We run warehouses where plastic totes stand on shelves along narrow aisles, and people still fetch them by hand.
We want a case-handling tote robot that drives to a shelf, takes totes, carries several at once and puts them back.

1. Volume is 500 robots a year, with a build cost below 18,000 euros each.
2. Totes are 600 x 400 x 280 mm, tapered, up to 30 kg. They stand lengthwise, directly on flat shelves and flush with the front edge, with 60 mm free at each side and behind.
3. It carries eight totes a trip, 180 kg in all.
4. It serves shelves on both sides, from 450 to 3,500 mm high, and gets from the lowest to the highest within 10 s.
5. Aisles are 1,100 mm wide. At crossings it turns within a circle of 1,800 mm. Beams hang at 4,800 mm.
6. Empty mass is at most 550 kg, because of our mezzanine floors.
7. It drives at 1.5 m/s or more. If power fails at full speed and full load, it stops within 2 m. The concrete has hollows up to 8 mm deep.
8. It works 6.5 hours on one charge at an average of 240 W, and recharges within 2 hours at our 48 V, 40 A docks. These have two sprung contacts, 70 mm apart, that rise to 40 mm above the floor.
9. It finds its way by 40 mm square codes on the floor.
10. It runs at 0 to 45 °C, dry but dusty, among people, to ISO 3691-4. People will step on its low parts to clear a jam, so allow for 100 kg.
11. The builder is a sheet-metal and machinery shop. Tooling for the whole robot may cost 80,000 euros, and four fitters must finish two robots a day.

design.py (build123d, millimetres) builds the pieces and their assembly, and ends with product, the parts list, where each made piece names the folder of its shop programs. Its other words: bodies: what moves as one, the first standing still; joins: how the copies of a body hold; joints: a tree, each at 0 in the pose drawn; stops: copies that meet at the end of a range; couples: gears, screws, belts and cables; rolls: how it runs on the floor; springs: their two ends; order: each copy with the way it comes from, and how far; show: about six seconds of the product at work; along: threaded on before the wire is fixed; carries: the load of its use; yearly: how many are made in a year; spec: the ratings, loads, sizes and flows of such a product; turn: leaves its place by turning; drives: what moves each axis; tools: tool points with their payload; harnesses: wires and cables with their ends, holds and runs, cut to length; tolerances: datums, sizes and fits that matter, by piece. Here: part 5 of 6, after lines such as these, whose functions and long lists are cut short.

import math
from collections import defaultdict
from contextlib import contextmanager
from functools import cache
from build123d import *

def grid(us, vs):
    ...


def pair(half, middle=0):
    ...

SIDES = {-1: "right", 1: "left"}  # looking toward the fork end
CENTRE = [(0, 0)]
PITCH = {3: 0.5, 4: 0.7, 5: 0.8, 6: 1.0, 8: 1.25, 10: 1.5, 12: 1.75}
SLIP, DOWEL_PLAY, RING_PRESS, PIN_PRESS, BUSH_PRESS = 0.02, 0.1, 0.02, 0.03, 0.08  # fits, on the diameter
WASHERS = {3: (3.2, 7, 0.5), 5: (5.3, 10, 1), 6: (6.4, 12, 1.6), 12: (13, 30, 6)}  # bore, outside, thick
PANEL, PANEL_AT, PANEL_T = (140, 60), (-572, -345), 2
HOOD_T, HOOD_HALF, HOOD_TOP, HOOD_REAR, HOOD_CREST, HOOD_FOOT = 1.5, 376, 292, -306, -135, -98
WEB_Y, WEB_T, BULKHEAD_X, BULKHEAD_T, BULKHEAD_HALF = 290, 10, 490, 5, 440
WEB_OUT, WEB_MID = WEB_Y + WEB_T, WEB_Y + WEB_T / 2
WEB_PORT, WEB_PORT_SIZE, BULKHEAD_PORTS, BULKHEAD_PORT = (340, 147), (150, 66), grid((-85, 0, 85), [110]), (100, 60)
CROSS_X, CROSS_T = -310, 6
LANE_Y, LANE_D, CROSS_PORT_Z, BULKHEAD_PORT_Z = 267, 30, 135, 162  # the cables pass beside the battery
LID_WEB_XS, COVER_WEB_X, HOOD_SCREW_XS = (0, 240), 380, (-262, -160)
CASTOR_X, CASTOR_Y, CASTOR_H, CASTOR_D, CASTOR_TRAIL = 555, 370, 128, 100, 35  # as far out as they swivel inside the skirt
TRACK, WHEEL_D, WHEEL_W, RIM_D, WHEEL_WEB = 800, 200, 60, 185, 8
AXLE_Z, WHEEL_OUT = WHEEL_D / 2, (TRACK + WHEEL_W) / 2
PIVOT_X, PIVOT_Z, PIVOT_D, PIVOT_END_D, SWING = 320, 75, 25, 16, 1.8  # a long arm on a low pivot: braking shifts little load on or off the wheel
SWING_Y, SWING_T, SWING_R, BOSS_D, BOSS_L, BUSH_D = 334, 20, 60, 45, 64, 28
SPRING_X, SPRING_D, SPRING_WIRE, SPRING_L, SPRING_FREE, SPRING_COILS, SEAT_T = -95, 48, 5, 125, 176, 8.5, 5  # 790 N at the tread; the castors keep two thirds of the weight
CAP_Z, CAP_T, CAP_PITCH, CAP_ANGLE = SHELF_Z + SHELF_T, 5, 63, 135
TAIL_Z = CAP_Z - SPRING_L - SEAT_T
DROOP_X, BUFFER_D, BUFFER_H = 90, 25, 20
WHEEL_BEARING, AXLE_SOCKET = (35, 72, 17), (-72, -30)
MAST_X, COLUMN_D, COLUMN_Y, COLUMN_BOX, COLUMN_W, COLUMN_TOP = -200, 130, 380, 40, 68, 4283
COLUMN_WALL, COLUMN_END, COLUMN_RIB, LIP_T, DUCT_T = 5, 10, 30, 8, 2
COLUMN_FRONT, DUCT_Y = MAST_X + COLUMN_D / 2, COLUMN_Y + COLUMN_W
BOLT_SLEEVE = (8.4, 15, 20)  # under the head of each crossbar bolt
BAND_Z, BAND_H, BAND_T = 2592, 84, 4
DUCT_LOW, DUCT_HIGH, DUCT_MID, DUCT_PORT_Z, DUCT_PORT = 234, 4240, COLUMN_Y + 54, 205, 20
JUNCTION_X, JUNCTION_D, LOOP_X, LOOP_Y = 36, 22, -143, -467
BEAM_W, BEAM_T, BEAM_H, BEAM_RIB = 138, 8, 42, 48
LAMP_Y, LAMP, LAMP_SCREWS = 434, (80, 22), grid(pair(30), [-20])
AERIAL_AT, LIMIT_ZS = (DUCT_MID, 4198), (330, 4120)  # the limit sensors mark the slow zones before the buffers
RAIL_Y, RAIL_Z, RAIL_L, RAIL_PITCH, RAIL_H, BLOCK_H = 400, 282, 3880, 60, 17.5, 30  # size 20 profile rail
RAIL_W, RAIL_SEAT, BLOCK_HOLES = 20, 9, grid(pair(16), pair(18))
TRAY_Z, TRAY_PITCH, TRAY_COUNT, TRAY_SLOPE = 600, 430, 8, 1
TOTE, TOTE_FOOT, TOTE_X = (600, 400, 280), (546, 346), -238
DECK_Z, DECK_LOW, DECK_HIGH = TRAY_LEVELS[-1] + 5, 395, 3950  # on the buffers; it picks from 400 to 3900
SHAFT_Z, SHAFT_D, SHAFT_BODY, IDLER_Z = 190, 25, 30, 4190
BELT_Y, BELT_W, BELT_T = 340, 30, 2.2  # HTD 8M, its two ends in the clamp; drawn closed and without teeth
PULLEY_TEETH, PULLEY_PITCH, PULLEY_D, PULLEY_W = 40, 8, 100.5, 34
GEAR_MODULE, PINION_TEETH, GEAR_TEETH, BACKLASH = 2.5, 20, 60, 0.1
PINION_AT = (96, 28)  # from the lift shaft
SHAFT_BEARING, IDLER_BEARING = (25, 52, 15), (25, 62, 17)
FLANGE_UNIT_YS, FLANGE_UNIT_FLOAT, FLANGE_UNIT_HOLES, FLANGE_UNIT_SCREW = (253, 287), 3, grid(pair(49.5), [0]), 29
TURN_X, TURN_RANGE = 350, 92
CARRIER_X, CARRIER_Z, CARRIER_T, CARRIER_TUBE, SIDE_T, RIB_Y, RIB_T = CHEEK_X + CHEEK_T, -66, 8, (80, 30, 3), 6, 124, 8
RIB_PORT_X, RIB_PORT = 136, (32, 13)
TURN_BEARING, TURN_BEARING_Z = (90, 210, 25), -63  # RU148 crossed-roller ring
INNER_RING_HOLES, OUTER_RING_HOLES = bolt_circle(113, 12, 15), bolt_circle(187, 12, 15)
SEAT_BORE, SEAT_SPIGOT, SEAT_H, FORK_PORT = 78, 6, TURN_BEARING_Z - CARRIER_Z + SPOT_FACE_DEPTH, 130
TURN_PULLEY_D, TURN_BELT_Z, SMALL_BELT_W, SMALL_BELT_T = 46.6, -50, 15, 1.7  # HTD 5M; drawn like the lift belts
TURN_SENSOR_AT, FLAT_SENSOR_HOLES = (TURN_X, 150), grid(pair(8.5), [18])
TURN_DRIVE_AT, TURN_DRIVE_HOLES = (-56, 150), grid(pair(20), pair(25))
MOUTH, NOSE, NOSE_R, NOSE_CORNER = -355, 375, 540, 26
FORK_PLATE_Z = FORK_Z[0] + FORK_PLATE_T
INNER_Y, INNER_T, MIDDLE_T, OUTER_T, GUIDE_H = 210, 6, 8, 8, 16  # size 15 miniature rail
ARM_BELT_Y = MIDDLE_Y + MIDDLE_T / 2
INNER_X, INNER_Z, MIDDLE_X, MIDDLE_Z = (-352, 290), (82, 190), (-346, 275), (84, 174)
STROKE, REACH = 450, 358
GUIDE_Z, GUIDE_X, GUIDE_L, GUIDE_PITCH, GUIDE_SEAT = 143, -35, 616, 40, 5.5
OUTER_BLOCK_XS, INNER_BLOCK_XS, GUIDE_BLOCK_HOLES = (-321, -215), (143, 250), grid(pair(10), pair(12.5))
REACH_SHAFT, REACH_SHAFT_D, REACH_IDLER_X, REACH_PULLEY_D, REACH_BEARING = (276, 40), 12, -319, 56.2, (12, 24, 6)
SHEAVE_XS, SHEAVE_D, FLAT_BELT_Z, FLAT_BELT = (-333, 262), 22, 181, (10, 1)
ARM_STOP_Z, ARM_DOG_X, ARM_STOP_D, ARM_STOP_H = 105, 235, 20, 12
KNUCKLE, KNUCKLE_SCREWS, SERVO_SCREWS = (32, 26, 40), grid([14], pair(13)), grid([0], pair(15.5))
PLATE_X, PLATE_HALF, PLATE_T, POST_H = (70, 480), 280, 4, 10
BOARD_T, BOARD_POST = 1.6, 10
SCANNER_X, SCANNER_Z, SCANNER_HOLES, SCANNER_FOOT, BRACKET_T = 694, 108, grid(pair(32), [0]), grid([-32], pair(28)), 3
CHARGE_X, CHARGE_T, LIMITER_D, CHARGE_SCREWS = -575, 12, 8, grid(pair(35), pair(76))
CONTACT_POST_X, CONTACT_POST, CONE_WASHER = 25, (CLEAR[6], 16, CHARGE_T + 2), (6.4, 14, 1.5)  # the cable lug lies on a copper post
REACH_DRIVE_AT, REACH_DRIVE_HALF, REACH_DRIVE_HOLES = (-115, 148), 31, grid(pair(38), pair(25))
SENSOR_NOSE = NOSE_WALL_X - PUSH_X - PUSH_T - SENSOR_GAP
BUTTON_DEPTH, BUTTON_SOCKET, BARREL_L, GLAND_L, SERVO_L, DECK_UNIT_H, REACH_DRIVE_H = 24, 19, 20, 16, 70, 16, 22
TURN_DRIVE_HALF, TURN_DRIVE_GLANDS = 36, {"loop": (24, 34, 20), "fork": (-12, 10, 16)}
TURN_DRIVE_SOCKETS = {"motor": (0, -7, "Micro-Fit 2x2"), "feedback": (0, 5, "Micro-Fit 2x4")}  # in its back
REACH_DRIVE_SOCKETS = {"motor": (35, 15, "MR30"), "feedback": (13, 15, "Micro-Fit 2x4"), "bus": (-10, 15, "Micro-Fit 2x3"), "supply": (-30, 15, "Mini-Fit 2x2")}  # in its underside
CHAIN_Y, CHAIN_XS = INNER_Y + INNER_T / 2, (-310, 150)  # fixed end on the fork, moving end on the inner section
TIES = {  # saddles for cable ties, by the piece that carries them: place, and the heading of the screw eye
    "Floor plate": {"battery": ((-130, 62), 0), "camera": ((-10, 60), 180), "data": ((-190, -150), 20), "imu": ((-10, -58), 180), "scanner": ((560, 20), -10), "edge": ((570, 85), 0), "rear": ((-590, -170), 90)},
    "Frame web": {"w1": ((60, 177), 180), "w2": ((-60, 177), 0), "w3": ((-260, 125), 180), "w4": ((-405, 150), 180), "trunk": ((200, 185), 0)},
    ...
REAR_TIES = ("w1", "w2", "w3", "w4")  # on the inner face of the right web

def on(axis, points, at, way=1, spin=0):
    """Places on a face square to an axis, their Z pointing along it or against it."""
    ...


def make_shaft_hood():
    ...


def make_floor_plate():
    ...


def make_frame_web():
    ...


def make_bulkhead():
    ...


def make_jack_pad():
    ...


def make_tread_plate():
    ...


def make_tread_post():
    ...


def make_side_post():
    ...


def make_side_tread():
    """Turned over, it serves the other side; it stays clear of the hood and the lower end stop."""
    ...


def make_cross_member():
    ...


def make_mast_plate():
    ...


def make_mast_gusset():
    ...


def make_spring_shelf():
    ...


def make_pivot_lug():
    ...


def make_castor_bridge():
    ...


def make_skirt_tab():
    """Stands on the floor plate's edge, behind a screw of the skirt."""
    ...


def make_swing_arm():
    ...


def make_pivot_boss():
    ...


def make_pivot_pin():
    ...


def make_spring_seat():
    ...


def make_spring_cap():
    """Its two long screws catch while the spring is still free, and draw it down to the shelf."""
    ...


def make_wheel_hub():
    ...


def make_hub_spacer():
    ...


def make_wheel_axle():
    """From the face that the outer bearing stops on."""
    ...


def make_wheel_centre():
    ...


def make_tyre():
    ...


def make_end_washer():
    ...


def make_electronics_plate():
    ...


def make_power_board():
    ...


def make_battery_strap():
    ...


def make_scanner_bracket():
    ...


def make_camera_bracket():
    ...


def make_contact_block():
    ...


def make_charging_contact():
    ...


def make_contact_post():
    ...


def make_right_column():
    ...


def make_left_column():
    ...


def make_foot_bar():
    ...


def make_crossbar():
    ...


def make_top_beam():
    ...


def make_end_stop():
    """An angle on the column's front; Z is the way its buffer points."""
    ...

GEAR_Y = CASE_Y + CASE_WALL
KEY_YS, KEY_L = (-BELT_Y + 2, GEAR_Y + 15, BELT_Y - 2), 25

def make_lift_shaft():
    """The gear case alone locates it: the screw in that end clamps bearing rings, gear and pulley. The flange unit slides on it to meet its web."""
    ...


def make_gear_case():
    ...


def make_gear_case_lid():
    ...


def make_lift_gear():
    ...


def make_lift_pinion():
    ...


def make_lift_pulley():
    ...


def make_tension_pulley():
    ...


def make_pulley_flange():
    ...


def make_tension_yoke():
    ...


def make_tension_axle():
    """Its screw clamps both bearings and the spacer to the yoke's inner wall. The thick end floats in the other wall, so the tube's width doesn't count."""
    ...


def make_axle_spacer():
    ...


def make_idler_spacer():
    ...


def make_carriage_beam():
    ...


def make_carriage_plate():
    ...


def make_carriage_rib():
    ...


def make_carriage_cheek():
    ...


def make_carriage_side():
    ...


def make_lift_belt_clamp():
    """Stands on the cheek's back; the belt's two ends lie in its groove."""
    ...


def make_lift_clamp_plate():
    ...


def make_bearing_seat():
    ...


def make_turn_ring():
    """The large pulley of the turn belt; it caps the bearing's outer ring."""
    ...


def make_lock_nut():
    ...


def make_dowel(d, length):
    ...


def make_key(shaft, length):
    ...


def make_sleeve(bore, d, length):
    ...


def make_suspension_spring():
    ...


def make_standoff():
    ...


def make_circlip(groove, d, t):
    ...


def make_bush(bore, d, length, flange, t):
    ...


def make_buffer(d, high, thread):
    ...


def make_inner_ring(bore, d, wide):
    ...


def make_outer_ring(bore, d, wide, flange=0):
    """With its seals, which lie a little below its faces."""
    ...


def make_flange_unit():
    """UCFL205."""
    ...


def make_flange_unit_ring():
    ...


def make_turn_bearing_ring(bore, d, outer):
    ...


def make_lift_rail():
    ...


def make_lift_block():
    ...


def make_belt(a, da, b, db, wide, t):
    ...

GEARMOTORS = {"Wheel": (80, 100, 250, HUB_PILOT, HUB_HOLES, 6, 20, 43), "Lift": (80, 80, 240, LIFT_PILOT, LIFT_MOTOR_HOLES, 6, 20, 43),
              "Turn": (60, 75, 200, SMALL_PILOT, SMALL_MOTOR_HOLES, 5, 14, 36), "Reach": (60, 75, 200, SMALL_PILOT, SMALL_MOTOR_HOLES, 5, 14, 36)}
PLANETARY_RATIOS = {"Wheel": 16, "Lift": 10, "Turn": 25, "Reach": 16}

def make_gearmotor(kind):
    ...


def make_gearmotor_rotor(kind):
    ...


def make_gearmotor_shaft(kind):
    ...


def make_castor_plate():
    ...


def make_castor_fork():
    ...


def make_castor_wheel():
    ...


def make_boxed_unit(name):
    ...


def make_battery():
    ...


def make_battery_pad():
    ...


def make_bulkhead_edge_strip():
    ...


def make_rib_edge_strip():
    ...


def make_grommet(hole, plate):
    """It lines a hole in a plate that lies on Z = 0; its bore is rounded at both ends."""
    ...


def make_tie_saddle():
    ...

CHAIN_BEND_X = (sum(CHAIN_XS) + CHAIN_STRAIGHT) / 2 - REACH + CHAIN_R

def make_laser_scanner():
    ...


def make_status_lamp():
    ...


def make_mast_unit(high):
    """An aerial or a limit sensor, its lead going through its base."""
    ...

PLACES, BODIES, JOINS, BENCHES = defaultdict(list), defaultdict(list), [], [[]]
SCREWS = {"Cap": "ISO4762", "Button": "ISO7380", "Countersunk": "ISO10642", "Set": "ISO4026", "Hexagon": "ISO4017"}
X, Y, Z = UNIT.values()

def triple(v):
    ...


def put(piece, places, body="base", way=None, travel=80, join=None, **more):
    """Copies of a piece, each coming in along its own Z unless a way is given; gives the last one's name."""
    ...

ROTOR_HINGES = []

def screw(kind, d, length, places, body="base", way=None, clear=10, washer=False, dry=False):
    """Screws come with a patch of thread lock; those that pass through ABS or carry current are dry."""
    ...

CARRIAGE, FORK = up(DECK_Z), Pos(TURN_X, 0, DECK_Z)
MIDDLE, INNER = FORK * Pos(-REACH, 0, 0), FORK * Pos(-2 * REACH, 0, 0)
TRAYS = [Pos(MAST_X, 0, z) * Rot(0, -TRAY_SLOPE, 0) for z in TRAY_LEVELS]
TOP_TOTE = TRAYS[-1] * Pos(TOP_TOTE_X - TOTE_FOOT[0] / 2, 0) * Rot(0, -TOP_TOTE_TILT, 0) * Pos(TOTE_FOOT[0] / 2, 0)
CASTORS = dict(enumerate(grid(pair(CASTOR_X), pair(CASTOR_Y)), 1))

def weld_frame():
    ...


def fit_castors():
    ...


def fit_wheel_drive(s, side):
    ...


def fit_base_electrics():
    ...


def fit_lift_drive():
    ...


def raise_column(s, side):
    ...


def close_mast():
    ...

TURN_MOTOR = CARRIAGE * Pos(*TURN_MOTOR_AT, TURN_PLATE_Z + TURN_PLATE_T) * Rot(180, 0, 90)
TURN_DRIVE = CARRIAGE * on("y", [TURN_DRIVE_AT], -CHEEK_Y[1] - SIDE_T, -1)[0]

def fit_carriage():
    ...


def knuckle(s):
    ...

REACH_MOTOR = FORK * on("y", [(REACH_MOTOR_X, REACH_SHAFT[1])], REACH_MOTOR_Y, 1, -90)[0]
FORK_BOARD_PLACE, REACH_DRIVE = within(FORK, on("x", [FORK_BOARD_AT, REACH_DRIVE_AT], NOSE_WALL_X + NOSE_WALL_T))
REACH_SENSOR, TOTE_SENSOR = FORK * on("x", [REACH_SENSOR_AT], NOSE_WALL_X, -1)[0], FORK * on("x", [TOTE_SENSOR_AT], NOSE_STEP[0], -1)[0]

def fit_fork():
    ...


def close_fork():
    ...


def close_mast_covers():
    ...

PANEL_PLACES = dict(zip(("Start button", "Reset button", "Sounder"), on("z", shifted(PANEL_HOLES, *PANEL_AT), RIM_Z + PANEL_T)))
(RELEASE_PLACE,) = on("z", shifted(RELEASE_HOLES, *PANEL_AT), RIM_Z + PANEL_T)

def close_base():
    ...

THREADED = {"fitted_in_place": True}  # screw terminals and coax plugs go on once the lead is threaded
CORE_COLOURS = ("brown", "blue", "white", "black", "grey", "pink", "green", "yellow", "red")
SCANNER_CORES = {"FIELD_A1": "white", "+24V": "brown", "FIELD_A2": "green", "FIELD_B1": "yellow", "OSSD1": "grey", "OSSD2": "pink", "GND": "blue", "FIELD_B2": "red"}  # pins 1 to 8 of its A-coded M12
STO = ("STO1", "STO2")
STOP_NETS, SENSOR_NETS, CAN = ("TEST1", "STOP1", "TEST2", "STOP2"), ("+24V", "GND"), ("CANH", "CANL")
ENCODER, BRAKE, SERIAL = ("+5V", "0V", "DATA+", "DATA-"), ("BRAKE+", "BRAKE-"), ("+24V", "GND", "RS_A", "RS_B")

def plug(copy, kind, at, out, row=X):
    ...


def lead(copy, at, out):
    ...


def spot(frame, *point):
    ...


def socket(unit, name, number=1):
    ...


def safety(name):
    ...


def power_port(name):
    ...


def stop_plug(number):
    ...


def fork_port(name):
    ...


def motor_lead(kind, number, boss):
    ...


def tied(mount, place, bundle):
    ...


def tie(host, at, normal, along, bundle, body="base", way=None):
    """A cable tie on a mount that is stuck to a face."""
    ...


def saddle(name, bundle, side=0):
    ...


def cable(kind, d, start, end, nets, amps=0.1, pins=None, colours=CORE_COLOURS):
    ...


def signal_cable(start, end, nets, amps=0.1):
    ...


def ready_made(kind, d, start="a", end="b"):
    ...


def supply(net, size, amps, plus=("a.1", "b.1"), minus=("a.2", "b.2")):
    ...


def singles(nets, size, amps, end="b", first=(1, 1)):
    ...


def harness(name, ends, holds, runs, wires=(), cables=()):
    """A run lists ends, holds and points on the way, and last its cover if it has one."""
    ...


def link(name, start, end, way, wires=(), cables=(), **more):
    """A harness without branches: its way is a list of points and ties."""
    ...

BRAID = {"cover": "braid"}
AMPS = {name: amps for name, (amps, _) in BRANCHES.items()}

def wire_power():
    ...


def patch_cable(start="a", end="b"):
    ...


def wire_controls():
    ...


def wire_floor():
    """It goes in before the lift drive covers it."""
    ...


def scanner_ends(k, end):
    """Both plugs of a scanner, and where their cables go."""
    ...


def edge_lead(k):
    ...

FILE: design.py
def wire_ends():
    """What sits in an end cover is plugged, and its lead has a loop that lets the cover lift clear first."""
    scanner, edge = [cable("8x0.25 cable", 6.3, "a", "signals", SCANNER_CORES, 0.2, colours=SCANNER_CORES.values()), patch_cable("d", "data")], ("EDGE1", "EDGE2")
    harness("Front scanner", scanner_ends(0, "front"), {"t": saddle("scanner", 9)},
            [["a", (462, 60, 150), (482, 22, 105), (505, 18, 72), "t"], ["d", (462, -35, 158), (484, 0, 110), (508, 10, 70), "t"], ["t", "signals"], ["t", "data"]], cables=scanner)
    link("Front edge", safety("front edge"), edge_lead(0), [(466, 102, 135), (500, 88, 105), saddle("edge", 4), (625, 130, 44), (650, 205, 44), (700, 190, 46), (705, 110, 70)], cables=[signal_cable("a", "b", edge)])
    link("Front stop", safety("front stop"), stop_plug(1), [(462, 122, 142), (492, 98, 142), saddle("stop", 4), (525, 215, 180), (575, 225, 180), (585, 275, 180), (520, 290, 180), (535, 330, 195)],
         cables=[signal_cable("a", "b", STOP_NETS)])
    panel = {name: plug(f"{name}-1", "M8 3", spot(place, 0, 0, -BUTTON_DEPTH), -Z) | {"keyed": "labelled"} for name, place in PANEL_PLACES.items()}
    release = {"inlet": plug("Brake release socket-1", "M8 4", spot(RELEASE_PLACE, 0, 0, -BARREL_L), -Z), "right": socket("Servo drive", "release", 1), "left": socket("Servo drive", "release", 3)}
    holds = {"bay": {"at": [305, -35, 176], "along": [-0.7, -0.7, 0]}, **{name: saddle(name, 12) for name in (*REAR_TIES, "rear")}, "fan": {"at": [PANEL_AT[0], -265, 155], "along": [0, -1, 0]}}
    harness("Rear", {**scanner_ends(1, "rear"), "b": safety("rear edge"), "c": safety("panel"), "edge": edge_lead(1), **panel, **release}, holds,
            [*[[name, "bay"] for name in "abd"], ["c", "bay", BRAID],
             ["bay", (190, -215, 178), "w1", "w2", (-160, -276, 122), "w3", (CROSS_X, -LANE_Y - 4, CROSS_PORT_Z - 2), "w4", (-BULKHEAD_X, -LANE_Y, BULKHEAD_PORT_Z - 4), (-565, -250, 110), "rear", BRAID],
             ["rear", (-588, -95, 88), (-596, -38, 108), "signals"], ["rear", (-582, -95, 92), (-590, -20, 116), "data"], ["rear", (-630, -120, 46), (-675, -200, 44), (-725, -200, 46), (-705, -115, 70), "edge"],
             ["rear", (-580, -120, 90), (-570, -165, 150), "fan", BRAID], *[["fan", (place.position.X, -325, 155), name] for name, place in PANEL_PLACES.items()],
             ["fan", (RELEASE_PLACE.position.X, -340, 155), "inlet"], ["bay", (175, -175, 150), "right", BRAID], ["bay", (180, 125, 165), "left", BRAID]],
            [["+24V", "c.1", "Start button.1", "AWG24 red", 0.02], ["+24V", "c.1", "Reset button.1", "AWG24 red", 0.02], ["GND", "b.4", "Sounder.1", "AWG24 black", 0.02],
             *[[name.split()[0].upper(), f"c.{k}", f"{name}.2", "AWG24 white", 0.02] for k, name in enumerate(panel, 2)],
             *[[net, f"{start}.{first + k}", f"{end}.{1 + k}", f"AWG24 {CORE_COLOURS[k]}", amps]
               for start, first, end, amps in (("inlet", 1, "right", 0.8), ("right", 3, "left", 0.4)) for k, net in enumerate(("RELEASE+", "RELEASE-"))]],
            scanner + [signal_cable("b", "edge", edge)])


def column_trunk(s, bundle):
    """Holds and run from the bay through the web's port, over the spring shelf and up a column's duct."""
    duct = TIES["Column"]
    holds = {"port": tie(f"Frame web-{1 + (s > 0)}", (WEB_PORT[0], s * WEB_MID, WEB_PORT[1] - WEB_PORT_SIZE[1] / 2), Z, Y * s, bundle),
             **{name: saddle(name, bundle, s) for name in ("trunk", "shelf", *duct)}}
    return holds, ["port", (305, s * 345, 150), "trunk", "shelf", (-60, s * 394, 210), (COLUMN_FRONT - 4, s * DUCT_MID, DUCT_PORT_Z), (-212, s * DUCT_MID, 230), *duct, BRAID]


def column_ends(s):
    return {"stop": stop_plug(2 + (s > 0)), "lamp": plug(f"Status lamp-{1 + (s < 0)}", "M8 3", (MAST_X, s * LAMP_Y, COLUMN_TOP + BEAM_T), -Z),
            "aerial": plug(f"Aerial-{1 + (s > 0)}", "SMA", (COLUMN_FRONT - COLUMN_D, s * AERIAL_AT[0], AERIAL_AT[1]), X, Y),
            "a": safety(f"{SIDES[s]} stop"), "b": safety(f"{SIDES[s]} lamp"), "c": socket("Computer", SIDES[s]) | THREADED}


def wire_mast():
    cables = [signal_cable("a", "stop", STOP_NETS), signal_cable("b", "lamp", ("LAMP", "GND")), ready_made("coax", 2.8, "c", "aerial")]
    top = lambda s: [["z1110", "stop"], ["z4080", (MAST_X - 22, s * DUCT_MID, 4165), "aerial"], ["z4080", (MAST_X + 2, s * DUCT_MID, 4185), "lamp"]]
    holds, trunk = column_trunk(-1, 13)
    holds["bay"] = tie("Computer-1", (345, -60, 80), -X, -Y, 9, way=[X * -10, Z * 200])
    ends = {**column_ends(-1), "d": power_port("mast"), "e": socket("Fuse block", "mast"), "f": socket("Servo drive", "out"), "g": safety("mast"),
            "loop": lead("Loop junction-1", (MAST_X + JUNCTION_X, -DUCT_MID, BAND_Z - JUNCTION_D / 2), -Z) | {"pitch": 2}}
    harness("Right column", ends, holds,
            [*[[name, (345, ends[name]["at"][1] - 20, 142), (332, 15, 108), "bay"] for name in "abg"], ["bay", (348, -170, 95), "port"], ["c", (390, -140, 152), (345, -230, 118), "port"],
             ["d", (235, -70, 135), (310, -200, 140), "port"], ["e", (328, -205, 120), "port"], ["f", (165, -232, 155), (300, -235, 140), "port"],
             trunk, ["z2430", (MAST_X + 20, -DUCT_MID, 2510), "loop", BRAID], *top(-1)],
            supply("MAST", "AWG14", AMPS["mast"], ("d.2", "loop.1"), ("d.1", "loop.2")) + supply("+24V", "AWG18", 1.1, ("e.1", "loop.3"), ("e.2", "loop.4")),
            cables + [cable("2x0.22 CAN cable", 4, "f", "loop", CAN, pins=[(1, 5), (2, 6)]), cable("3x0.5 cable", 5.1, "g", "loop", (*STO, "FINGERS"), 1, [(1, 7), (2, 8), (3, 9)])])
    holds, trunk = column_trunk(1, 10)
    ends = {**column_ends(1), "d": safety("low limit"), "e": safety("high limit"), **{name: plug(f"Limit sensor-{k}", "M8 3", (COLUMN_FRONT, DUCT_MID, z), -X, Y) for k, (name, z) in enumerate(zip(("low", "high"), LIMIT_ZS), 1)}}
    harness("Left column", ends, holds,
            [*[[name, (ends[name]["at"][0] - 12, ends[name]["at"][1] + 32, 145), "port"] for name in "abde"], ["c", (415, 15, 165), (430, 150, 172), (375, 235, 140), "port"],
             trunk, ["z450", (MAST_X - 10, DUCT_MID, 490), (MAST_X + 10, DUCT_MID, 440), (MAST_X + 8, DUCT_MID, 360), "low"], ["z4080", "high"], *top(1)],
            cables=cables + [signal_cable("d", "low", SENSOR_NETS + ("LOW",)), signal_cable("e", "high", SENSOR_NETS + ("HIGH",))])


def gland(name):
    x, z, _ = TURN_DRIVE_GLANDS[name]
    return lead("Turn drive-1", spot(TURN_DRIVE, x, -TURN_DRIVE_HALF - GLAND_L, z), -Z)  # terminals behind a gland


def reach_socket(name):
    u, v, kind = REACH_DRIVE_SOCKETS[name]
    return plug("Reach drive-1", kind, spot(REACH_DRIVE, u, -REACH_DRIVE_HALF, v), -Z, Y) | {"keyed": f"labelled {name}"}


def at_fork(*point):
    return spot(FORK, *point)

def flexing_can(end, pin):
    return cable("1x2x0.22 screened twisted-pair CAN robot cable, 120 ohms", 4, "a", end, CAN, pins=[(5, pin), (6, pin + 1)])


def wire_carriage():
    at = lambda *point: spot(CARRIAGE, *point)
    control = cable("5x0.25 screened robot cable", 5.4, "a", "b", ("+24V", "GND", *STO, "FINGERS"), 1.1, [(k, k) for k in (3, 4, 7, 8, 9)])
    link("Hanging loop", lead("Loop junction-1", (LOOP_X, LOOP_Y, BAND_Z - BAND_H / 2 - GLAND_L), -Z) | {"pitch": 1}, gland("loop") | {"pitch": 1},
         [(LOOP_X, LOOP_Y, 2150), (-65, LOOP_Y, 2000), (15, LOOP_Y, 2150), (-25, LOOP_Y, 3000)], supply("MAST", "AWG14 flex", AMPS["mast"]), [control, flexing_can("b", 5)], **BRAID)
    for name, wires in (("motor", singles("UVW", "AWG18 silicone", 4.5)), ("feedback", singles(ENCODER + BRAKE, "AWG26", 0.3))):
        u, v, kind = TURN_DRIVE_SOCKETS[name]
        link(f"Turn {name}", motor_lead("Turn", 1, name), plug("Turn drive-1", kind, spot(TURN_DRIVE, u, v, 0), Y), [], wires, cover="twisted")
    holds = {name: saddle(name, bundle) for bundle, names in {9: "side corner c1 c2", 8: "c3 f1 f2", 6: "f3 f4", 3: "c4"}.items() for name in names.split()}
    harness("Fork feed", {"a": gland("fork") | {"pitch": 1.2}, "home": lead("Turn home sensor-1", at(*TURN_SENSOR_AT, CARRIER_Z), -Z) | {"pitch": 1}, "board": fork_port("feed"), "drive": reach_socket("supply")}, holds,
            [["a", "side", at(-66, -443, -65), "corner", at(10, -415, -90), "c1", at(25, -240, -84), "c2", BRAID], ["c2", at(RIB_PORT_X, -RIB_Y, CARRIER_Z - CARRIER_T - RIB_PORT[1] / 2), at(190, -25, -83), "c3", at_fork(-20, 0, -78), at_fork(20, 0, -22), "f1",
             at_fork(152, 60, -15), at_fork(165, 135, -15), "f2", BRAID], ["c3", at(275, 25, -86), "c4", at(332, RIB_Y, -92), "home", BRAID],
             ["f2", at_fork(320, 145, 20), at_fork(335, 100, 100), "board", BRAID], ["f2", at_fork(320, 120, -12), "f3", "f4", at_fork(308, -145, 40), "drive", BRAID]],
            supply("MAST", "AWG16 silicone", 8.2, ("a.1", "drive.1"), ("a.2", "drive.2")) + supply("FEED", "AWG20 flex", 1.5, ("a.3", "board.1"), ("a.4", "board.2"))
            + singles(STO, "AWG24 flex", 0.1, "board", (7, 5)) + [["FINGERS", "a.9", "board.7", "AWG22 flex orange", 1]],
            [flexing_can("board", 3), cable("3x0.14 cable", 3, "a", "home", SENSOR_NETS + ("HOME",), pins=zip(range(10, 13), range(1, 4)))])


def wire_fork():
    link("Reach motor", motor_lead("Reach", 1, "motor"), reach_socket("motor"), [], singles("UVW", "AWG18 silicone", 10))
    link("Reach feedback", motor_lead("Reach", 1, "feedback"), reach_socket("feedback"), [], singles(ENCODER + BRAKE, "AWG26", 0.3), cover="twisted")
    link("Reach bus", fork_port("drive"), reach_socket("bus"), [at_fork(335, -60, 102), at_fork(330, -118, 88)], cables=[cable("3x2x0.14 cable", 4.2, "a", "b", CAN + ("GND", "+24V") + STO, 0.4)])
    for s, name, copy, place, net in ((1, "reach home", "Reach home sensor-1", REACH_SENSOR, "HOME_IN"), (-1, "tote", "Tote sensor-1", TOTE_SENSOR, "TOTE_IN")):
        link(f"{name.capitalize()} sensor", fork_port(name), lead(copy, spot(place, 0, 0, -BARREL_L), X), [at_fork(335, 95, 167)] if s > 0 else [at_fork(335, -70, 185), tie("Reach drive-1", spot(REACH_DRIVE, -35, -10, REACH_DRIVE_H), X, -Z, 3, "fork"), at_fork(315, -145, 40)],
             cables=[cable("3x0.14 cable", 3, "a", "b", SENSOR_NETS + (net,))])
    for number, (s, side) in enumerate(SIDES.items(), 1):
        lane, lamp = s * CHAIN_Y, PLACES["Fork lamp"][number - 1]
        deck_lead = lambda copy, place: lead(copy, spot(place, 14, 0, DECK_UNIT_H / 2), place.x_axis.direction)
        ends = {"a": fork_port(f"{side} finger"), "b": fork_port(f"{side} lamp"), "lamp": deck_lead(f"Fork lamp-{number}", lamp), "servo": lead(f"Finger servo-{number}", spot(knuckle(s), 0, 0, KNUCKLE[0] + SERVO_L), X)}
        holds = {**{name: saddle(f"{side} {name}", 6) for name in ("nose", "middle", "deck")}, "mouth": saddle(f"{side} mouth", 4), "fixed": saddle(f"{side} fixed", 4) | {"along": triple(X)},
                 "moving": tied(f"Energy chain end-{number}", INNER * Pos(CHAIN_XS[1], lane, INNER_Z[0]) * Rot(180, 0, 0), 4), **{name: saddle(name, 4, s) for name in TIES["Inner section"]}}
        climb = [at_fork(315, s * 178, 30), at_fork(330, s * 140, 125)] + [at_fork(345, -70, 132)] * (s < 0)
        runs = [*[[name, *climb[::-1], "nose"] for name in "abc"[:2 + (s > 0)]], ["nose", "middle", "deck", "mouth", "lamp"], ["deck", at_fork(-310, lane - 40 * s, -17), at_fork(-338, lane - 20 * s, -17), "fixed"],
                ["fixed", at_fork(CHAIN_BEND_X, lane, (FORK_PLATE_Z + INNER_Z[0]) / 2), "moving", {"chain": True}], ["moving", spot(INNER, 120, lane + 5 * s, 77), spot(INNER, 95, lane + 7 * s, 87), "root", "arm", "servo"]]
        cables = [cable("4x0.14 chain cable", 4, "a", "servo", (side.upper(), *SERIAL[1:]), 0.5), cable("2x0.14 cable", 2.8, "b", "lamp", ("+24V", "LAMPS"))]
        if s > 0:
            ends |= {"c": fork_port("camera"), "camera": deck_lead("Fork camera-1", PLACES["Fork camera"][0])}
            runs.append(["mouth", "camera"])
            cables.append(cable("4x0.14 cable", 3.4, "c", "camera", SERIAL))
        harness(f"{side.title()} arm", ends, holds, runs, cables=cables)


# ---------------------------------------------------------------- the order of assembly

weld_frame()
fit_castors()
for sign, hand in SIDES.items():
    fit_wheel_drive(sign, hand)
fit_base_electrics()
wire_floor()
fit_lift_drive()
put("Shaft hood", Location(), travel=120)
screw("Button", 5, 10, on("z", grid(HOOD_SCREW_XS, pair(WEB_MID)), HOOD_TOP))
for sign, hand in SIDES.items():
    raise_column(sign, hand)
close_mast()
fit_carriage()
fit_fork()
wire_power()
wire_controls()
wire_ends()
wire_mast()
wire_carriage()
wire_fork()
close_fork()
close_base()
close_mast_covers()
put("Tote", [tray * Pos(TOTE_X, 0) for tray in TRAYS[:-1]], way=[Z * 25, X * -650])
put("Tote", TOP_TOTE, "tote", [Z * 25, X * -650])
JOINS.extend([f"Tote-{k}", f"Tray-{k}", "rests"] for k in range(1, TRAY_COUNT))


# ---------------------------------------------------------------- the product

WHITE, WHITE_PAINT, GREY_PAINT, BLACK_PAINT, FRAME_PAINT = "#eef0f1 plastic", "#eef0f1 paint", "#c8ced4 paint", "#17191c paint", "#3a3e44 paint"
BLACK_ANODISED = "#17191c anodised"
S235, S355, SHEET, C45, AL, AL_SHEET, PROFILE = "mild steel S235", "structural steel S355", "steel DC01", "steel C45", "aluminium 6061-T6", "aluminium 5052-H32", "aluminium 6063-T6"
MADE = {
    ("ABS", WHITE): "Front cover, Rear cover, Right side cover, Left side cover, Top housing, Fork housing",
    (S235, FRAME_PAINT): "Floor plate, Frame web, Bulkhead, Cross member, Mast plate, Mast gusset, Spring shelf, Pivot lug, Castor bridge, Skirt tab, Jack pad",
    (S355, FRAME_PAINT): "Swing arm, Pivot boss",
    (S235, BLACK_PAINT): "Carriage beam, Carriage plate, Carriage rib, Carriage cheek, Carriage side",
    (S355, BLACK_PAINT): "End stop",
    (S355, WHITE_PAINT): "Tray, Deck lid",
    (S355, "zinc steel"): "Finger",
    (S235, WHITE_PAINT): "Stop guard, Lid rib",
    (S235, "zinc steel"): "End washer, Battery strap, Scanner bracket, Camera bracket, Spring cap, Tension yoke, Turn motor plate, Anchor plate",
    (SHEET, WHITE_PAINT): "Shaft hood, Slot cup",
    (S235, GREY_PAINT): "Right band, Left band",
    (SHEET, "zinc steel"): "Pulley flange",
    (C45, "blackened steel"): "Pivot pin, Wheel hub, Hub spacer, Wheel axle, Lift shaft, Lift pulley, Tension axle, Bearing seat, Foot bar",
    ("free-cutting steel 11SMnPb30", "zinc steel"): "Spring seat, Axle spacer, Idler spacer, Turn dog",
    ("alloy steel 42CrMo4", "blackened steel"): "Lift gear, Lift pinion, Reach gear, Reach pinion, Reach shaft, Finger shaft",
    ("ductile iron", "blackened steel"): "Wheel centre",
    ("spring steel", "blackened steel"): "Suspension spring",
    ("TPU", "#c8502a plastic"): "Tyre",
    ("rubber EPDM", "black rubber"): "Lid gasket",
    (PROFILE, GREY_PAINT): "Right column, Left column, Loop trough",
    (PROFILE, "aluminium"): "Crossbar, Top beam, Lift clamp plate, Reach clamp plate, Belt anchor, Sliding anchor",
    (AL, "aluminium"): "Gear case, Gear case lid, Lift belt clamp, Reach belt clamp, Reach motor plate, Electronics plate, Tread plate, Tread post, Side tread, Side post",
    (AL, BLACK_ANODISED): "Tension pulley, Turn ring, Fork plate, Outer section, Middle section, Right inner section, Left inner section, Finger housing",
    (AL_SHEET, GREY_PAINT): "Lower duct cover, Upper duct cover, Push bar",
    (AL_SHEET, BLACK_PAINT): "Control panel, Fork deck, Nose wall",
    ("acetal (POM)", "black plastic"): "Wear strip",
    ("phenolic laminate", "#5a3a22 plastic"): "Contact block",
    ("copper", "nickel"): "Charging contact, Contact post",
    ("FR4", "green plastic"): "Power board, Fork board",
}


def thread(d, start, end, male=False, pitch=None):
    return {"male": male, "d": d, "pitch": pitch or PITCH[d], "from": list(start), "to": list(end)}


def tapped(points, d, start, end):
    return [thread(d, (*p, start), (*p, end)) for p in points]


def bought(name, grams, finish="steel", material="steel", threads=None, **more):
    return {"bought": name, "grams": grams, "finish": finish, "material": material, **({"threads": threads} if threads else {}), **more}


def electric(name, grams, finish="black plastic", threads=None):
    return bought(name, grams, finish, "plastic", threads)


def rubber(name, grams, threads=None):
    return bought(name, grams, "black rubber", "rubber", threads)


def bearing(piece, name, grams):
    return {f"{piece} outer ring": bought(name, round(0.7 * grams)), f"{piece} inner ring": bought(name, round(0.3 * grams))}


def gearmotor(kind, name, grams, rotor_grams):
    return {f"{kind} gearmotor": bought(name, grams - rotor_grams, BLACK_PAINT, threads=None if kind == "Lift" else tapped(*GEARMOTORS[kind][4:6], 0, -12)),
            f"{kind} gearmotor rotor": bought(name, rotor_grams), f"{kind} gearmotor shaft": bought(name, 12 * GEARMOTORS[kind][6])}


CASTOR = "swivel castor 100 x 34, polyurethane, ball bearings, 350 kg"
TURN_RING = "crossed roller bearing RU148, 90 x 210 x 25, sealed, both rings tapped M8"
FINGER_SERVO = "geared servo 22 mm, 24 V 12 W, planetary 200:1, with encoder and RS-485"
IDLER, SHEAVE = "toothed idler HTD 5M 36 teeth for 15 mm, on ball bearings and an eccentric stud", "flat belt idler 22 x 10, on ball bearings"
ENERGY_CHAIN = "energy chain, one-piece band, 6 x 11 inside, radius 46, with end brackets"
PANEL_THREAD, SENSOR_THREAD = [thread(22, (0, 0, 0), (0, 0, -BUTTON_DEPTH), True, 1)], [thread(12, (0, 0, 0), (0, 0, -BARREL_L), True, 1)]
BOUGHT = {
    **{name: {"bought": f"{SCREWS[name.split()[0]]} {name.split()[2].strip(',')}"} for name in PLACES if " screw M" in name},
    **{name: {"bought": f"ISO2338 {name.split()[-1]}"} for name in PLACES if name.startswith("Dowel")},
    "Lock nut": {"bought": "ISO4032 M8"},
    "Washer M3": {"bought": "ISO7089 M3"},
    "Washer M5": {"bought": "ISO7089 M5"},
    "Washer M6": {"bought": "ISO7089 M6"},
    "Washer M12": bought("thick washer DIN 7349, 13 x 30 x 6", 27, "zinc steel"),
    "Conical washer": bought("conical washer DIN 6796, 6.4 x 14 x 1.5", 1.4, "zinc steel"),
    "Bolt sleeve": bought("spacer sleeve 8.4 x 15 x 20", 19, "zinc steel"),
    "Key 8x7": bought("parallel key DIN 6885 A 8 x 7 x 25", 10),
    "Key 4x4": bought("parallel key DIN 6885 A 4 x 4 x 16", 2),
    "Circlip 35": bought("circlip DIN 471 35 x 1.5", 4, "blackened steel", "spring steel", flexible=True),
    "Standoff": bought("hexagon standoff M3 x 10, tapped through", 2, "brass", "brass", tapped(CENTRE, 3, 0, BOARD_POST)),
    "Plate spacer": bought("spacer sleeve 6.4 x 12 x 10", 6, "zinc steel"),
    "Compression limiter": bought("compression limiter 6.4 x 8 x 12", 2, "brass", "brass"),
    "Motor spacer": bought("spacer sleeve 6.4 x 12 x 32", 20, "zinc steel"),
    "Deck spacer": bought("spacer sleeve 4.3 x 16 x 18", 9, "aluminium", "aluminium"),
    "Panel nut M22": bought("panel nut M22 x 1", 8, "nickel", "brass", [thread(22, (0, 0, 0), (0, 0, 4), pitch=1)]),
    "Sensor nut M12": bought("sensor nut M12 x 1", 3, "nickel", "brass", [thread(12, (0, 0, 0), (0, 0, 4), pitch=1)]),
    "Pivot bush": bought("flanged wrapped bronze bush 25 x 28 x 21.5", 28, "bronze", "bronze"),
    "Finger bush": bought("flanged bronze bush 8 x 10 x 7.5", 3, "bronze", "bronze"),
    "Buffer": rubber("rubber buffer 25 x 20 with steel insert M6", 18, tapped(CENTRE, 6, 0, 12)),
    "Arm stop": bought("rubber-sleeved steel stop bush 20 x 12, tapped M8", 12, "black rubber", threads=tapped(CENTRE, 8, 0, ARM_STOP_H)),
    "Turn stop": bought("rubber-sleeved steel stop bush 8.4 x 20 x 22", 18, "black rubber"),
    **bearing("Wheel bearing", "ball bearing 6207-2RS, 35 x 72 x 17", 290),
    **bearing("Shaft bearing", "ball bearing 6205-2RS, 25 x 52 x 15", 130),
    **bearing("Pulley bearing", "ball bearing 6305-2RS, 25 x 62 x 17", 230),
    **bearing("Reach bearing", "flanged ball bearing F6901-2RS, 12 x 24 x 6", 12),
    "Flange bearing housing": bought("flange bearing unit UCFL205", 520, "#33506e paint", "cast iron"),
    "Flange bearing inner ring": bought("flange bearing unit UCFL205", 100, threads=[thread(5, (-16.8, 0, FLANGE_UNIT_SCREW), (-SHAFT_D / 2, 0, FLANGE_UNIT_SCREW))]),
    "Turn bearing inner ring": bought(TURN_RING, 1900, threads=tapped(INNER_RING_HOLES, 8, 0, TURN_BEARING[2])),
    "Turn bearing outer ring": bought(TURN_RING, 3000, threads=tapped(OUTER_RING_HOLES, 8, TURN_BEARING[2], 0)),
    "Lift rail": bought("profile rail HGR20, size 20, 3880 long", 8570),
    "Lift block": bought("profile rail block HGH20CA, size 20, with wipers", 300, threads=tapped(BLOCK_HOLES, 5, BLOCK_H, BLOCK_H - 6)),
    "Arm rail": bought("miniature profile rail MGN15, size 15, 616 long, black chromed", 650, "blackened steel"),
    "Arm block": bought("miniature rail block MGN15C, size 15, with end seals", 59, threads=tapped(GUIDE_BLOCK_HOLES, 3, GUIDE_H, GUIDE_H - 4)),
    "Lift belt": rubber("toothed belt HTD 8M, 8 mm pitch, 30 wide, polyurethane with steel cord, 8320 long", 1650),
    "Turn belt": rubber("toothed belt HTD 5M, 5 mm pitch, 15 wide, 1520 long", 90),
    "Reach belt": rubber("toothed belt HTD 5M, 5 mm pitch, 15 wide, polyurethane with steel cord, 1370 long", 90),
    "Doubling belt": rubber("flat belt 10 x 1, polyurethane with steel cord", 25),
    "Turn pulley": bought("toothed pulley HTD 5M 30 teeth for 15 mm, bore 14 with keyway", 85, "aluminium", "aluminium", [thread(5, (-20, 0, 0), (-7, 0, 0))]),
    "Reach pulley": bought("toothed pulley HTD 5M 36 teeth for 15 mm, bore 12 with keyway", 130, "aluminium", "aluminium", [thread(5, (-25, 0, 0), (-6, 0, 0))]),
    "Reach idler": bought(IDLER, 120, "aluminium", "aluminium"),
    "Reach idler stud": bought(IDLER, 30),
    "Sheave": bought(SHEAVE, 12, "aluminium", "aluminium"),
    "Sheave stud": bought(SHEAVE, 6),
    **gearmotor("Wheel", "servo gearmotor 48 V 750 W 2.4 N m 3000 rpm, planetary 16:1, with encoder and brake 2 N m", 6800, 740),  # 640 N from both: less than lifts a castor or skids a tyre
    **gearmotor("Lift", "servo gearmotor 48 V 1000 W 3.2 N m 3000 rpm, planetary 10:1 with B5 flange, with multi-turn absolute encoder and brake 4 N m", 6300, 930),
    **gearmotor("Turn", "servo gearmotor 48 V 200 W 0.64 N m 3000 rpm, planetary 25:1, with absolute encoder and brake 1.3 N m", 2400, 260),
    **gearmotor("Reach", "servo gearmotor 48 V 400 W 1.27 N m 3000 rpm, planetary 16:1, with absolute encoder and brake 1.3 N m", 2700, 400),
    "Finger servo": bought(FINGER_SERVO, 130, BLACK_PAINT),
    "Finger servo shaft": bought(FINGER_SERVO, 5),
    "Castor plate": bought(CASTOR, 800, "zinc steel"),
    "Castor fork": bought(CASTOR, 650, "zinc steel"),
    "Castor wheel": bought(CASTOR, 750, "#c8502a plastic", "polyurethane"),
    "Safety edge": rubber("safety edge, EPDM profile 28 x 11 with switch strip and M8 socket, adhesive back", 520),
    **{f"{hand.title()} kick strip": rubber("EPDM buffer profile 20 x 5, adhesive back", 35) for hand in SIDES.values()},
    "Battery": bought("lithium iron phosphate battery 48 V 42 Ah, with BMS protection on CAN, thermistor, fuse 80 A, isolator, and a switched charge port fused at 50 A", 23000, "#2b4a78 paint"),
    "Battery pad": rubber("EPDM strip 25 x 6, adhesive back", 60),
    "Isolator cap": bought("EPDM blanking plug for a 56 hole, with pull tab", 12, WHITE, "rubber"),
    "Column grommet": rubber("EPDM grommet for a 20 hole in 8 plate", 2),
    "Cross member grommet": rubber("EPDM grommet for a 30 hole in 6 plate", 3),
    "Bulkhead grommet": rubber("EPDM grommet for a 30 hole in 5 plate", 3),
    "Bulkhead edge strip": rubber("EPDM grommet strip for 5 plate, 268 long", 8),
    "Rib edge strip": rubber("EPDM grommet strip for 8 plate, 54 long", 2),
    "Bearing seat grommet": bought("polyurethane grommet strip for 16 plate, 245 long", 13, "black plastic", "TPU"),
    "Fork plate grommet": bought("polyurethane grommet strip for 8 plate, 408 long", 15, "black plastic", "TPU"),
    "Energy chain": bought(ENERGY_CHAIN, 30, "black plastic", "PA6", flexible=True),
    "Energy chain end": bought(ENERGY_CHAIN, 15, "black plastic", "PA6"),
    "Tie saddle": bought("cable tie saddle 26 x 10, for an M4 screw", 1, "black plastic", "PA6"),
    "Tie mount": bought("cable tie mount 16 x 10, adhesive back", 1, "black plastic", "PA6"),
    "Servo drive": electric("servo drive 48 V 25 A, 70 A peak, logic 24 V, CANopen, safe torque off, brake and encoder outputs, and a 24 V input that lifts the brake of an unpowered drive", 750, BLACK_PAINT),
    "Turn drive": electric("servo drive 48 V 8 A, IP65, logic 24 V, CANopen, safe torque off, brake output, with feed-through", 420, WHITE_PAINT, tapped(TURN_DRIVE_HOLES, 5, 0, 9)),
    "Reach drive": electric("servo drive 48 V 12 A, logic 24 V, CANopen, safe torque off, brake output", 210, BLACK_PAINT, tapped(REACH_DRIVE_HOLES, 3, 0, 6)),
    "Contactor": electric("DC contactor 48 V 100 A, coil 24 V with suppressor and mirror contact", 350),
    "Converter 24 V": electric("DC converter 48 to 24 V 150 W", 280, "aluminium"),
    "Braking chopper": electric("braking chopper for 48 V, switching at 60 V, with resistor 2.2 ohms 100 W, 3 kJ a stop, and thermal cut-out", 380, "aluminium"),
    "Fuse block": electric("fuse block 24 V, two ways, with blade fuses 5 A and 2 A", 50),
    "Converter 12 V": electric("DC converter 48 to 12 V 60 W", 190, "aluminium"),
    "Computer": electric("fanless computer 12 V 30 W with 2.4 and 5 GHz radio and PoE", 1100, "#4a4f56 paint"),
    "Safety controller": electric("safety controller 24 V with CAN gateway, speed monitor, short-circuit-proof safe outputs and a relay contact", 750, "#e2b714 plastic"),
    "Floor camera": electric("floor code camera with ring light, PoE", 240),
    "Inertial unit": electric("inertial measurement unit 5 V", 40, "#c8502a paint"),
    "Laser scanner": electric("safety laser scanner 24 V 4 W, four switched fields, Ethernet", 670, threads=[thread(5, (0, y, z), (10, y, z)) for y, z in SCANNER_HOLES]),
    "Stop button": electric("emergency stop button 22 mm, short body, two NC contacts, 24 V, with M8 socket", 45, "#c0281e plastic", PANEL_THREAD),
    "Start button": electric("push button 22 mm 24 V, with M8 socket", 30, "stainless steel", PANEL_THREAD),
    "Reset button": electric("push button 22 mm 24 V, blue, with M8 socket", 30, "stainless steel", PANEL_THREAD),
    "Sounder": electric("panel sounder 22 mm 24 V, with M8 socket", 20, "grey plastic", PANEL_THREAD),
    "Brake release socket": electric("panel feed-through for M8 plugs, 24 V 3 A, with screw cap", 15, threads=SENSOR_THREAD),
    "Status lamp": electric("LED signal lamp 24 V 2 W, with M8 socket", 70, "#b9772a plastic"),
    "Aerial": electric("low-profile aerial 2.4 and 5 GHz, with SMA socket", 30),
    "Limit sensor": electric("inductive limit sensor 24 V, with M8 socket", 40),
    "Turn home sensor": electric("flat inductive sensor 24 V, with M8 socket", 12),
    "Reach home sensor": electric("inductive sensor M12 24 V, 4 mm range on all metals, with lead", 24, "nickel", [thread(12, (0, 0, SENSOR_NOSE), (0, 0, -BARREL_L), True, 1)]),
    "Tote sensor": electric("optical distance sensor M12 24 V, with lead", 18, "nickel", SENSOR_THREAD),
    "Fork camera": electric("code camera 24 V 2 W, RS-485, with lead", 45),
    "Fork lamp": electric("LED lamp 24 V 1 W, with lead", 25, "white plastic"),
    "Loop junction": electric("angled junction box, 60 V 20 A, with gland", 160, WHITE),
    "Tote": bought("Euro tote 600 x 400 x 280", 2100, "#5b6771 plastic", "PP", prop=True),
}


def joint(name, kind, parent, child, at, axis, span=None, **more):
    return {"name": name, "type": kind, "on": parent, "moves": child, "at": triple(at), "axis": triple(axis), **({"range": list(span)} if span else {}), **more}


def spinner(body, parent, at, axis):
    return joint(body, "hinge", parent, body, at, axis)


DRAWN_IN = {"reach": -REACH, "tote": 2 * REACH - 11}
JOINTS = [
    joint("lift", "slide", "base", "carriage", (COLUMN_FRONT, 0, DECK_Z), Z, (DECK_LOW - DECK_Z, DECK_HIGH - DECK_Z), after=DRAWN_IN),
    joint("turn", "hinge", "carriage", "fork", at_fork(0, 0, TURN_BELT_Z), Z, pair(TURN_RANGE), after=DRAWN_IN),
    joint("reach", "slide", "fork", "middle arms", at_fork(OUTER_BLOCK_XS[0], 0, GUIDE_Z), -X, (-REACH, STROKE - REACH)),
    joint("inner reach", "slide", "middle arms", "inner arms", at_fork(INNER_BLOCK_XS[0] - 2 * REACH, 0, GUIDE_Z), -X, (-REACH, STROKE - REACH)),
    joint("tote", "slide", "fork", "tote", at_fork(MOUTH, 0, 0), TOP_TOTE.x_axis.direction, (0, DRAWN_IN["tote"]), after={"reach": -REACH}, loose=True),  # it only lies on tray or deck, dragged by fingers and push bar
    spinner("lift shaft", "base", (MAST_X, 0, SHAFT_Z), Y),
    spinner("lift pinion", "base", (MAST_X + PINION_AT[0], GEAR_Y, SHAFT_Z + PINION_AT[1]), Y),
    spinner("turn pulley", "carriage", TURN_MOTOR.position, Z),
    spinner("reach shaft", "fork", at_fork(REACH_SHAFT[0], 0, REACH_SHAFT[1]), Y),
    spinner("reach pinion", "fork", REACH_MOTOR.position, Y),
]
COUPLES = [
    {"follows": "lift shaft", "drive": "lift", "ratio": -360 / (PULLEY_TEETH * PULLEY_PITCH), "between": ["Lift pulley-1", "Lift belt clamp-1"], "belt": "Lift belt-1"},
    {"follows": "lift pinion", "drive": "lift shaft", "ratio": -GEAR_TEETH / PINION_TEETH, "between": ["Lift pinion-1", "Lift gear-1"]},
    {"follows": "turn pulley", "drive": "turn", "between": ["Turn pulley-1", "Turn ring-1"], "belt": "Turn belt-1"},
    {"follows": "reach shaft", "drive": "reach", "ratio": -2, "between": ["Reach pulley-1", "Reach belt clamp-1"], "belt": "Reach belt-1"},
    {"follows": "reach pinion", "drive": "reach shaft", "ratio": -1, "between": ["Reach pinion-1", "Reach gear-1"]},
    {"follows": "inner reach", "drive": "reach", "ratio": 1, "between": ["Belt anchor-2", "Belt anchor-1"], "belt": "Doubling belt-1"},
]
STOPS = [
    {"joint": "lift", "at": DECK_LOW - DECK_Z, "between": ["Carriage cheek-1", "Buffer-5"]},
    {"joint": "lift", "at": DECK_HIGH - DECK_Z, "between": ["Carriage cheek-1", "Buffer-6"]},
    {"joint": "turn", "at": -TURN_RANGE, "between": ["Turn dog-1", "Turn stop-1"]},
    {"joint": "turn", "at": TURN_RANGE, "between": ["Turn dog-1", "Turn stop-2"]},
    {"joint": "reach", "at": -REACH, "between": ["Arm stop-1", "Arm stop-2"]},
    {"joint": "reach", "at": STROKE - REACH, "between": ["Arm stop-1", "Arm stop-3"]},
    {"joint": "inner reach", "at": -REACH, "between": ["Anchor plate-3", "Cap screw M6x8, thread lock-2"]},
    {"joint": "inner reach", "at": STROKE - REACH, "between": ["Anchor plate-3", "Cap screw M6x8, thread lock-1"]},
]
# Ratings at the joint: motor torque x ratio x 0.9 a reducer, or less where a reducer or belt bears less
DRIVES = [
    {"joint": "lift", "by": ["Lift gearmotor-1", "Lift gearmotor rotor-1"], "rated": 1650, "peak": 2500, "speed": 500, "brake": True},
    {"joint": "turn", "by": ["Turn gearmotor-1", "Turn gearmotor rotor-1"], "rated": 40, "peak": 60, "speed": 90, "brake": True},
    {"joint": "reach", "by": ["Reach gearmotor-1", "Reach gearmotor rotor-1"], "rated": 600, "peak": 800, "speed": 500, "brake": True},  # the tips have half the force and twice the speed
]
SPRINGS = []
for number, (sign, hand) in enumerate(SIDES.items(), 1):
    JOINTS += [
        joint(f"{hand} suspension", "hinge", "base", f"{hand} swing arm", (PIVOT_X, sign * SWING_Y, PIVOT_Z), Y, pair(SWING)),
        spinner(f"{hand} wheel", f"{hand} swing arm", (0, sign * TRACK / 2, AXLE_Z), Y),
        spinner(f"{hand} tension pulley", "base", (MAST_X, sign * BELT_Y, IDLER_Z), Y),
        spinner(f"{hand} reach idler", "fork", at_fork(REACH_IDLER_X, sign * ARM_BELT_Y, REACH_SHAFT[1]), Y),
        *[spinner(f"{hand} {end} sheave", "middle arms", at_fork(x - REACH, sign * ARM_BELT_Y, FLAT_BELT_Z), Z) for end, x in zip(("front", "rear"), SHEAVE_XS)],  # the belt turns them
        joint(f"{hand} finger", "hinge", "inner arms", f"{hand} finger", knuckle(sign).position, X * sign, (0, 90)),
    ]
    COUPLES += [
        {"follows": f"{hand} tension pulley", "drive": "lift shaft", "between": [f"Tension pulley-{number}", f"Lift pulley-{number}"], "belt": f"Lift belt-{number}"},
        {"follows": f"{hand} reach idler", "drive": "reach shaft", "between": [f"Reach idler-{number}", f"Reach pulley-{number}"], "belt": f"Reach belt-{number}"},
    ]
    STOPS += [{"joint": f"{hand} suspension", "at": way * SWING, "between": [f"Swing arm-{number}", f"Buffer-{2 * number - (way < 0)}"]} for way in (-1, 1)]
    SPRINGS.append({"copy": f"Suspension spring-{number}", "from": ["base", [SPRING_X, sign * SWING_Y, CAP_Z]], "to": [f"{hand} swing arm", [SPRING_X, sign * SWING_Y, TAIL_Z + SEAT_T]]})
    DRIVES += [
        {"joint": f"{hand} wheel", "by": [f"Wheel gearmotor-{number}", f"Wheel gearmotor rotor-{number}"], "rated": 35, "peak": 100, "speed": 1032, "brake": True},  # starts and stops are ramped within the rated torque; the peak climbs a sill
        {"joint": f"{hand} finger", "by": [f"Finger servo-{number}", f"Finger servo shaft-{number}"], "rated": 1, "peak": 1.5, "speed": 300},
    ]
for motor_kind, carrier, output, middle, stages in ROTOR_HINGES:
    JOINTS.append(spinner(f"{output} rotor", carrier, middle.position, next(j["axis"] for j in JOINTS if j["name"] == output)))
    COUPLES.append({"follows": f"{output} rotor", "drive": output, "ratio": PLANETARY_RATIOS[motor_kind], "between": stages, "unit": True})
for number, (castor_x, castor_y) in CASTORS.items():
    JOINTS += [spinner(f"castor fork {number}", "base", (castor_x, castor_y, CASTOR_H), Z),
               spinner(f"castor wheel {number}", f"castor fork {number}", (castor_x - CASTOR_TRAIL, castor_y, CASTOR_D / 2), Y)]


def copies(piece, shape):
    return [place * shape for place in PLACES[piece]]


if __name__ == "__main__":
    assembly = Compound(children=[
        *copies("Floor plate", make_floor_plate()),  # Floor plate
        *copies("Cross member", make_cross_member()),  # Cross member
        *copies("Frame web", make_frame_web()),  # Frame web
        *copies("Mast gusset", make_mast_gusset()),  # Mast gusset
        *copies("Mast plate", make_mast_plate()),  # Mast plate
        *copies("Spring shelf", make_spring_shelf()),  # Spring shelf
        *copies("Pivot lug", make_pivot_lug()),  # Pivot lug
        *copies("Bulkhead", make_bulkhead()),  # Bulkhead
        *copies("Castor bridge", make_castor_bridge()),  # Castor bridge
        *copies("Skirt tab", make_skirt_tab()),  # Skirt tab
        *copies("Jack pad", make_jack_pad()),  # Jack pad
        *copies("Cross member grommet", make_grommet(LANE_D, CROSS_T)),  # Cross member grommet
        *copies("Bulkhead grommet", make_grommet(LANE_D, BULKHEAD_T)),  # Bulkhead grommet
        *copies("Bulkhead edge strip", make_bulkhead_edge_strip()),  # Bulkhead edge strip
        *copies("Tie saddle", make_tie_saddle()),  # Tie saddle
        *copies("Castor plate", make_castor_plate()),  # Castor plate
        *copies("Castor fork", make_castor_fork()),  # Castor fork
        *copies("Castor wheel", make_castor_wheel()),  # Castor wheel
        *copies("Swing arm", make_swing_arm()),  # Swing arm
        *copies("Pivot boss", make_pivot_boss()),  # Pivot boss
        *copies("Pivot bush", make_bush(PIVOT_D + 0.04, BUSH_D + BUSH_PRESS, 20, 35, 1.5)),  # Pivot bush
        *copies("Spring seat", make_spring_seat()),  # Spring seat
        *copies("Suspension spring", make_suspension_spring()),  # Suspension spring
        *copies("Spring cap", make_spring_cap()),  # Spring cap
        *copies("Pivot pin", make_pivot_pin()),  # Pivot pin
        *copies("End washer", make_end_washer()),  # End washer
        *copies("Buffer", make_buffer(BUFFER_D, BUFFER_H, 6)),  # Buffer
        *copies("Wheel hub", make_wheel_hub()),  # Wheel hub
        *copies("Wheel bearing outer ring", make_outer_ring(*WHEEL_BEARING)),  # Wheel bearing outer ring
        *copies("Wheel bearing inner ring", make_inner_ring(*WHEEL_BEARING)),  # Wheel bearing inner ring
        *copies("Wheel axle", make_wheel_axle()),  # Wheel axle
        *copies("Circlip 35", make_circlip(33, 42, 1.5)),  # Circlip 35
        *copies("Hub spacer", make_hub_spacer()),  # Hub spacer
        *copies("Wheel gearmotor", make_gearmotor("Wheel")),  # Wheel gearmotor
        *copies("Wheel gearmotor rotor", make_gearmotor_rotor("Wheel")),  # Wheel gearmotor rotor
        *copies("Wheel gearmotor shaft", make_gearmotor_shaft("Wheel")),  # Wheel gearmotor shaft
        *copies("Wheel centre", make_wheel_centre()),  # Wheel centre
        *copies("Tyre", make_tyre()),  # Tyre
        *copies("Electronics plate", make_electronics_plate()),  # Electronics plate
        *copies("Servo drive", make_boxed_unit("Servo drive")),  # Servo drive
        *copies("Contactor", make_boxed_unit("Contactor")),  # Contactor
        *copies("Braking chopper", make_boxed_unit("Braking chopper")),  # Braking chopper
        *copies("Fuse block", make_boxed_unit("Fuse block")),  # Fuse block
        *copies("Converter 24 V", make_boxed_unit("Converter 24 V")),  # Converter 24 V
        *copies("Converter 12 V", make_boxed_unit("Converter 12 V")),  # Converter 12 V
        *copies("Computer", make_boxed_unit("Computer")),  # Computer
        *copies("Safety controller", make_boxed_unit("Safety controller")),  # Safety controller
        *copies("Standoff", make_standoff()),  # Standoff
        *copies("Power board", make_power_board()),  # Power board
        *copies("Plate spacer", make_sleeve(6.4, 12, POST_H)),  # Plate spacer
        *copies("Camera bracket", make_camera_bracket()),  # Camera bracket
        *copies("Floor camera", make_boxed_unit("Floor camera")),  # Floor camera
        *copies("Inertial unit", make_boxed_unit("Inertial unit")),  # Inertial unit
        *copies("Contact block", make_contact_block()),  # Contact block
        *copies("Compression limiter", make_sleeve(6.4, LIMITER_D, CHARGE_T)),  # Compression limiter
        *copies("Charging contact", make_charging_contact()),  # Charging contact
        *copies("Contact post", make_contact_post()),  # Contact post
        *copies("Washer M6", make_sleeve(*WASHERS[6])),  # Washer M6

        *copies("Conical washer", make_sleeve(*CONE_WASHER)),  # Conical washer
        *copies("Scanner bracket", make_scanner_bracket()),  # Scanner bracket
        *copies("Laser scanner", make_laser_scanner()),  # Laser scanner
        *copies("Tread post", make_tread_post()),  # Tread post
        *copies("Tread plate", make_tread_plate()),  # Tread plate
        *copies("Side post", make_side_post()),  # Side post
        *copies("Side tread", make_side_tread()),  # Side tread
        *copies("Battery pad", make_battery_pad()),  # Battery pad
        *copies("Battery", make_battery()),  # Battery
        *copies("Battery strap", make_battery_strap()),  # Battery strap
        *copies("Gear case", make_gear_case()),  # Gear case
        *copies("Shaft bearing outer ring", make_outer_ring(*SHAFT_BEARING)),  # Shaft bearing outer ring
        *copies("Shaft bearing inner ring", make_inner_ring(*SHAFT_BEARING)),  # Shaft bearing inner ring
        *copies("Lift gearmotor", make_gearmotor("Lift")),  # Lift gearmotor
        *copies("Lift gearmotor rotor", make_gearmotor_rotor("Lift")),  # Lift gearmotor rotor
        *copies("Lift gearmotor shaft", make_gearmotor_shaft("Lift")),  # Lift gearmotor shaft
        *copies("Lift pinion", make_lift_pinion()),  # Lift pinion
        *copies("Lift shaft", make_lift_shaft()),  # Lift shaft
        *copies("Key 8x7", make_key(SHAFT_D, KEY_L)),  # Key 8x7
        *copies("Lift gear", make_lift_gear()),  # Lift gear
        *copies("Dowel 6x20", make_dowel(6, 20)),  # Dowel 6x20
        *copies("Gear case lid", make_gear_case_lid()),  # Gear case lid
        *copies("Flange bearing housing", make_flange_unit()),  # Flange bearing housing
        *copies("Flange bearing inner ring", make_flange_unit_ring()),  # Flange bearing inner ring
        *copies("Lift pulley", make_lift_pulley()),  # Lift pulley
        *copies("Pulley flange", make_pulley_flange()),  # Pulley flange
        *copies("Washer M12", make_sleeve(*WASHERS[12])),  # Washer M12
        *copies("Shaft hood", make_shaft_hood()),  # Shaft hood
        *copies("Foot bar", make_foot_bar()),  # Foot bar
        *copies("Dowel 10x35", make_dowel(10, 35)),  # Dowel 10x35
        *copies("Right column", make_right_column()),  # Right column
        *copies("Column grommet", make_grommet(DUCT_PORT, LIP_T)),  # Column grommet
        *copies("Lift rail", make_lift_rail()),  # Lift rail
        *copies("Lift block", make_lift_block()),  # Lift block
        *copies("End stop", make_end_stop()),  # End stop
        *copies("Aerial", make_mast_unit(22)),  # Aerial
        *copies("Left column", make_left_column()),  # Left column
        *copies("Limit sensor", make_mast_unit(BLOCK_H - 3)),  # Limit sensor
        *copies("Crossbar", make_crossbar()),  # Crossbar
        *copies("Bolt sleeve", make_sleeve(*BOLT_SLEEVE)),  # Bolt sleeve
        *copies("Top beam", make_top_beam()),  # Top beam
        *copies("Lock nut", make_lock_nut()),  # Lock nut
        *copies("Tension yoke", make_tension_yoke()),  # Tension yoke
        *copies("Tension pulley", make_tension_pulley()),  # Tension pulley
        *copies("Pulley bearing outer ring", make_outer_ring(*IDLER_BEARING)),  # Pulley bearing outer ring
        *copies("Pulley bearing inner ring", make_inner_ring(*IDLER_BEARING)),  # Pulley bearing inner ring
        *copies("Axle spacer", make_axle_spacer()),  # Axle spacer
        *copies("Tension axle", make_tension_axle()),  # Tension axle
        *copies("Idler spacer", make_idler_spacer()),  # Idler spacer
        *copies("Status lamp", make_status_lamp()),  # Status lamp
        *copies("Carriage beam", make_carriage_beam()),  # Carriage beam
        *copies("Carriage plate", make_carriage_plate()),  # Carriage plate
        *copies("Carriage rib", make_carriage_rib()),  # Carriage rib
        *copies("Carriage side", make_carriage_side()),  # Carriage side
        *copies("Carriage cheek", make_carriage_cheek()),  # Carriage cheek
        *copies("Washer M5", make_sleeve(*WASHERS[5])),  # Washer M5
        *copies("Lift belt", make_belt((0, 0), PULLEY_D, (0, IDLER_Z - SHAFT_Z), PULLEY_D, BELT_W, BELT_T)),  # Lift belt
        *copies("Lift belt clamp", make_lift_belt_clamp()),  # Lift belt clamp
        *copies("Lift clamp plate", make_lift_clamp_plate()),  # Lift clamp plate
        *copies("Bearing seat", make_bearing_seat()),  # Bearing seat
        *copies("Rib edge strip", make_rib_edge_strip()),  # Rib edge strip
        *copies("Bearing seat grommet", make_grommet(SEAT_BORE, SEAT_H + 2 * SEAT_SPIGOT)),  # Bearing seat grommet
        *copies("Turn bearing inner ring", make_turn_bearing_ring(TURN_BEARING[0], 147.9, False)),  # Turn bearing inner ring
        *copies("Turn bearing outer ring", make_turn_bearing_ring(148, TURN_BEARING[1], True)),  # Turn bearing outer ring
        *copies("Turn ring", make_turn_ring()),  # Turn ring
        *copies("Dowel 6x12", make_dowel(6, 12)),  # Dowel 6x12
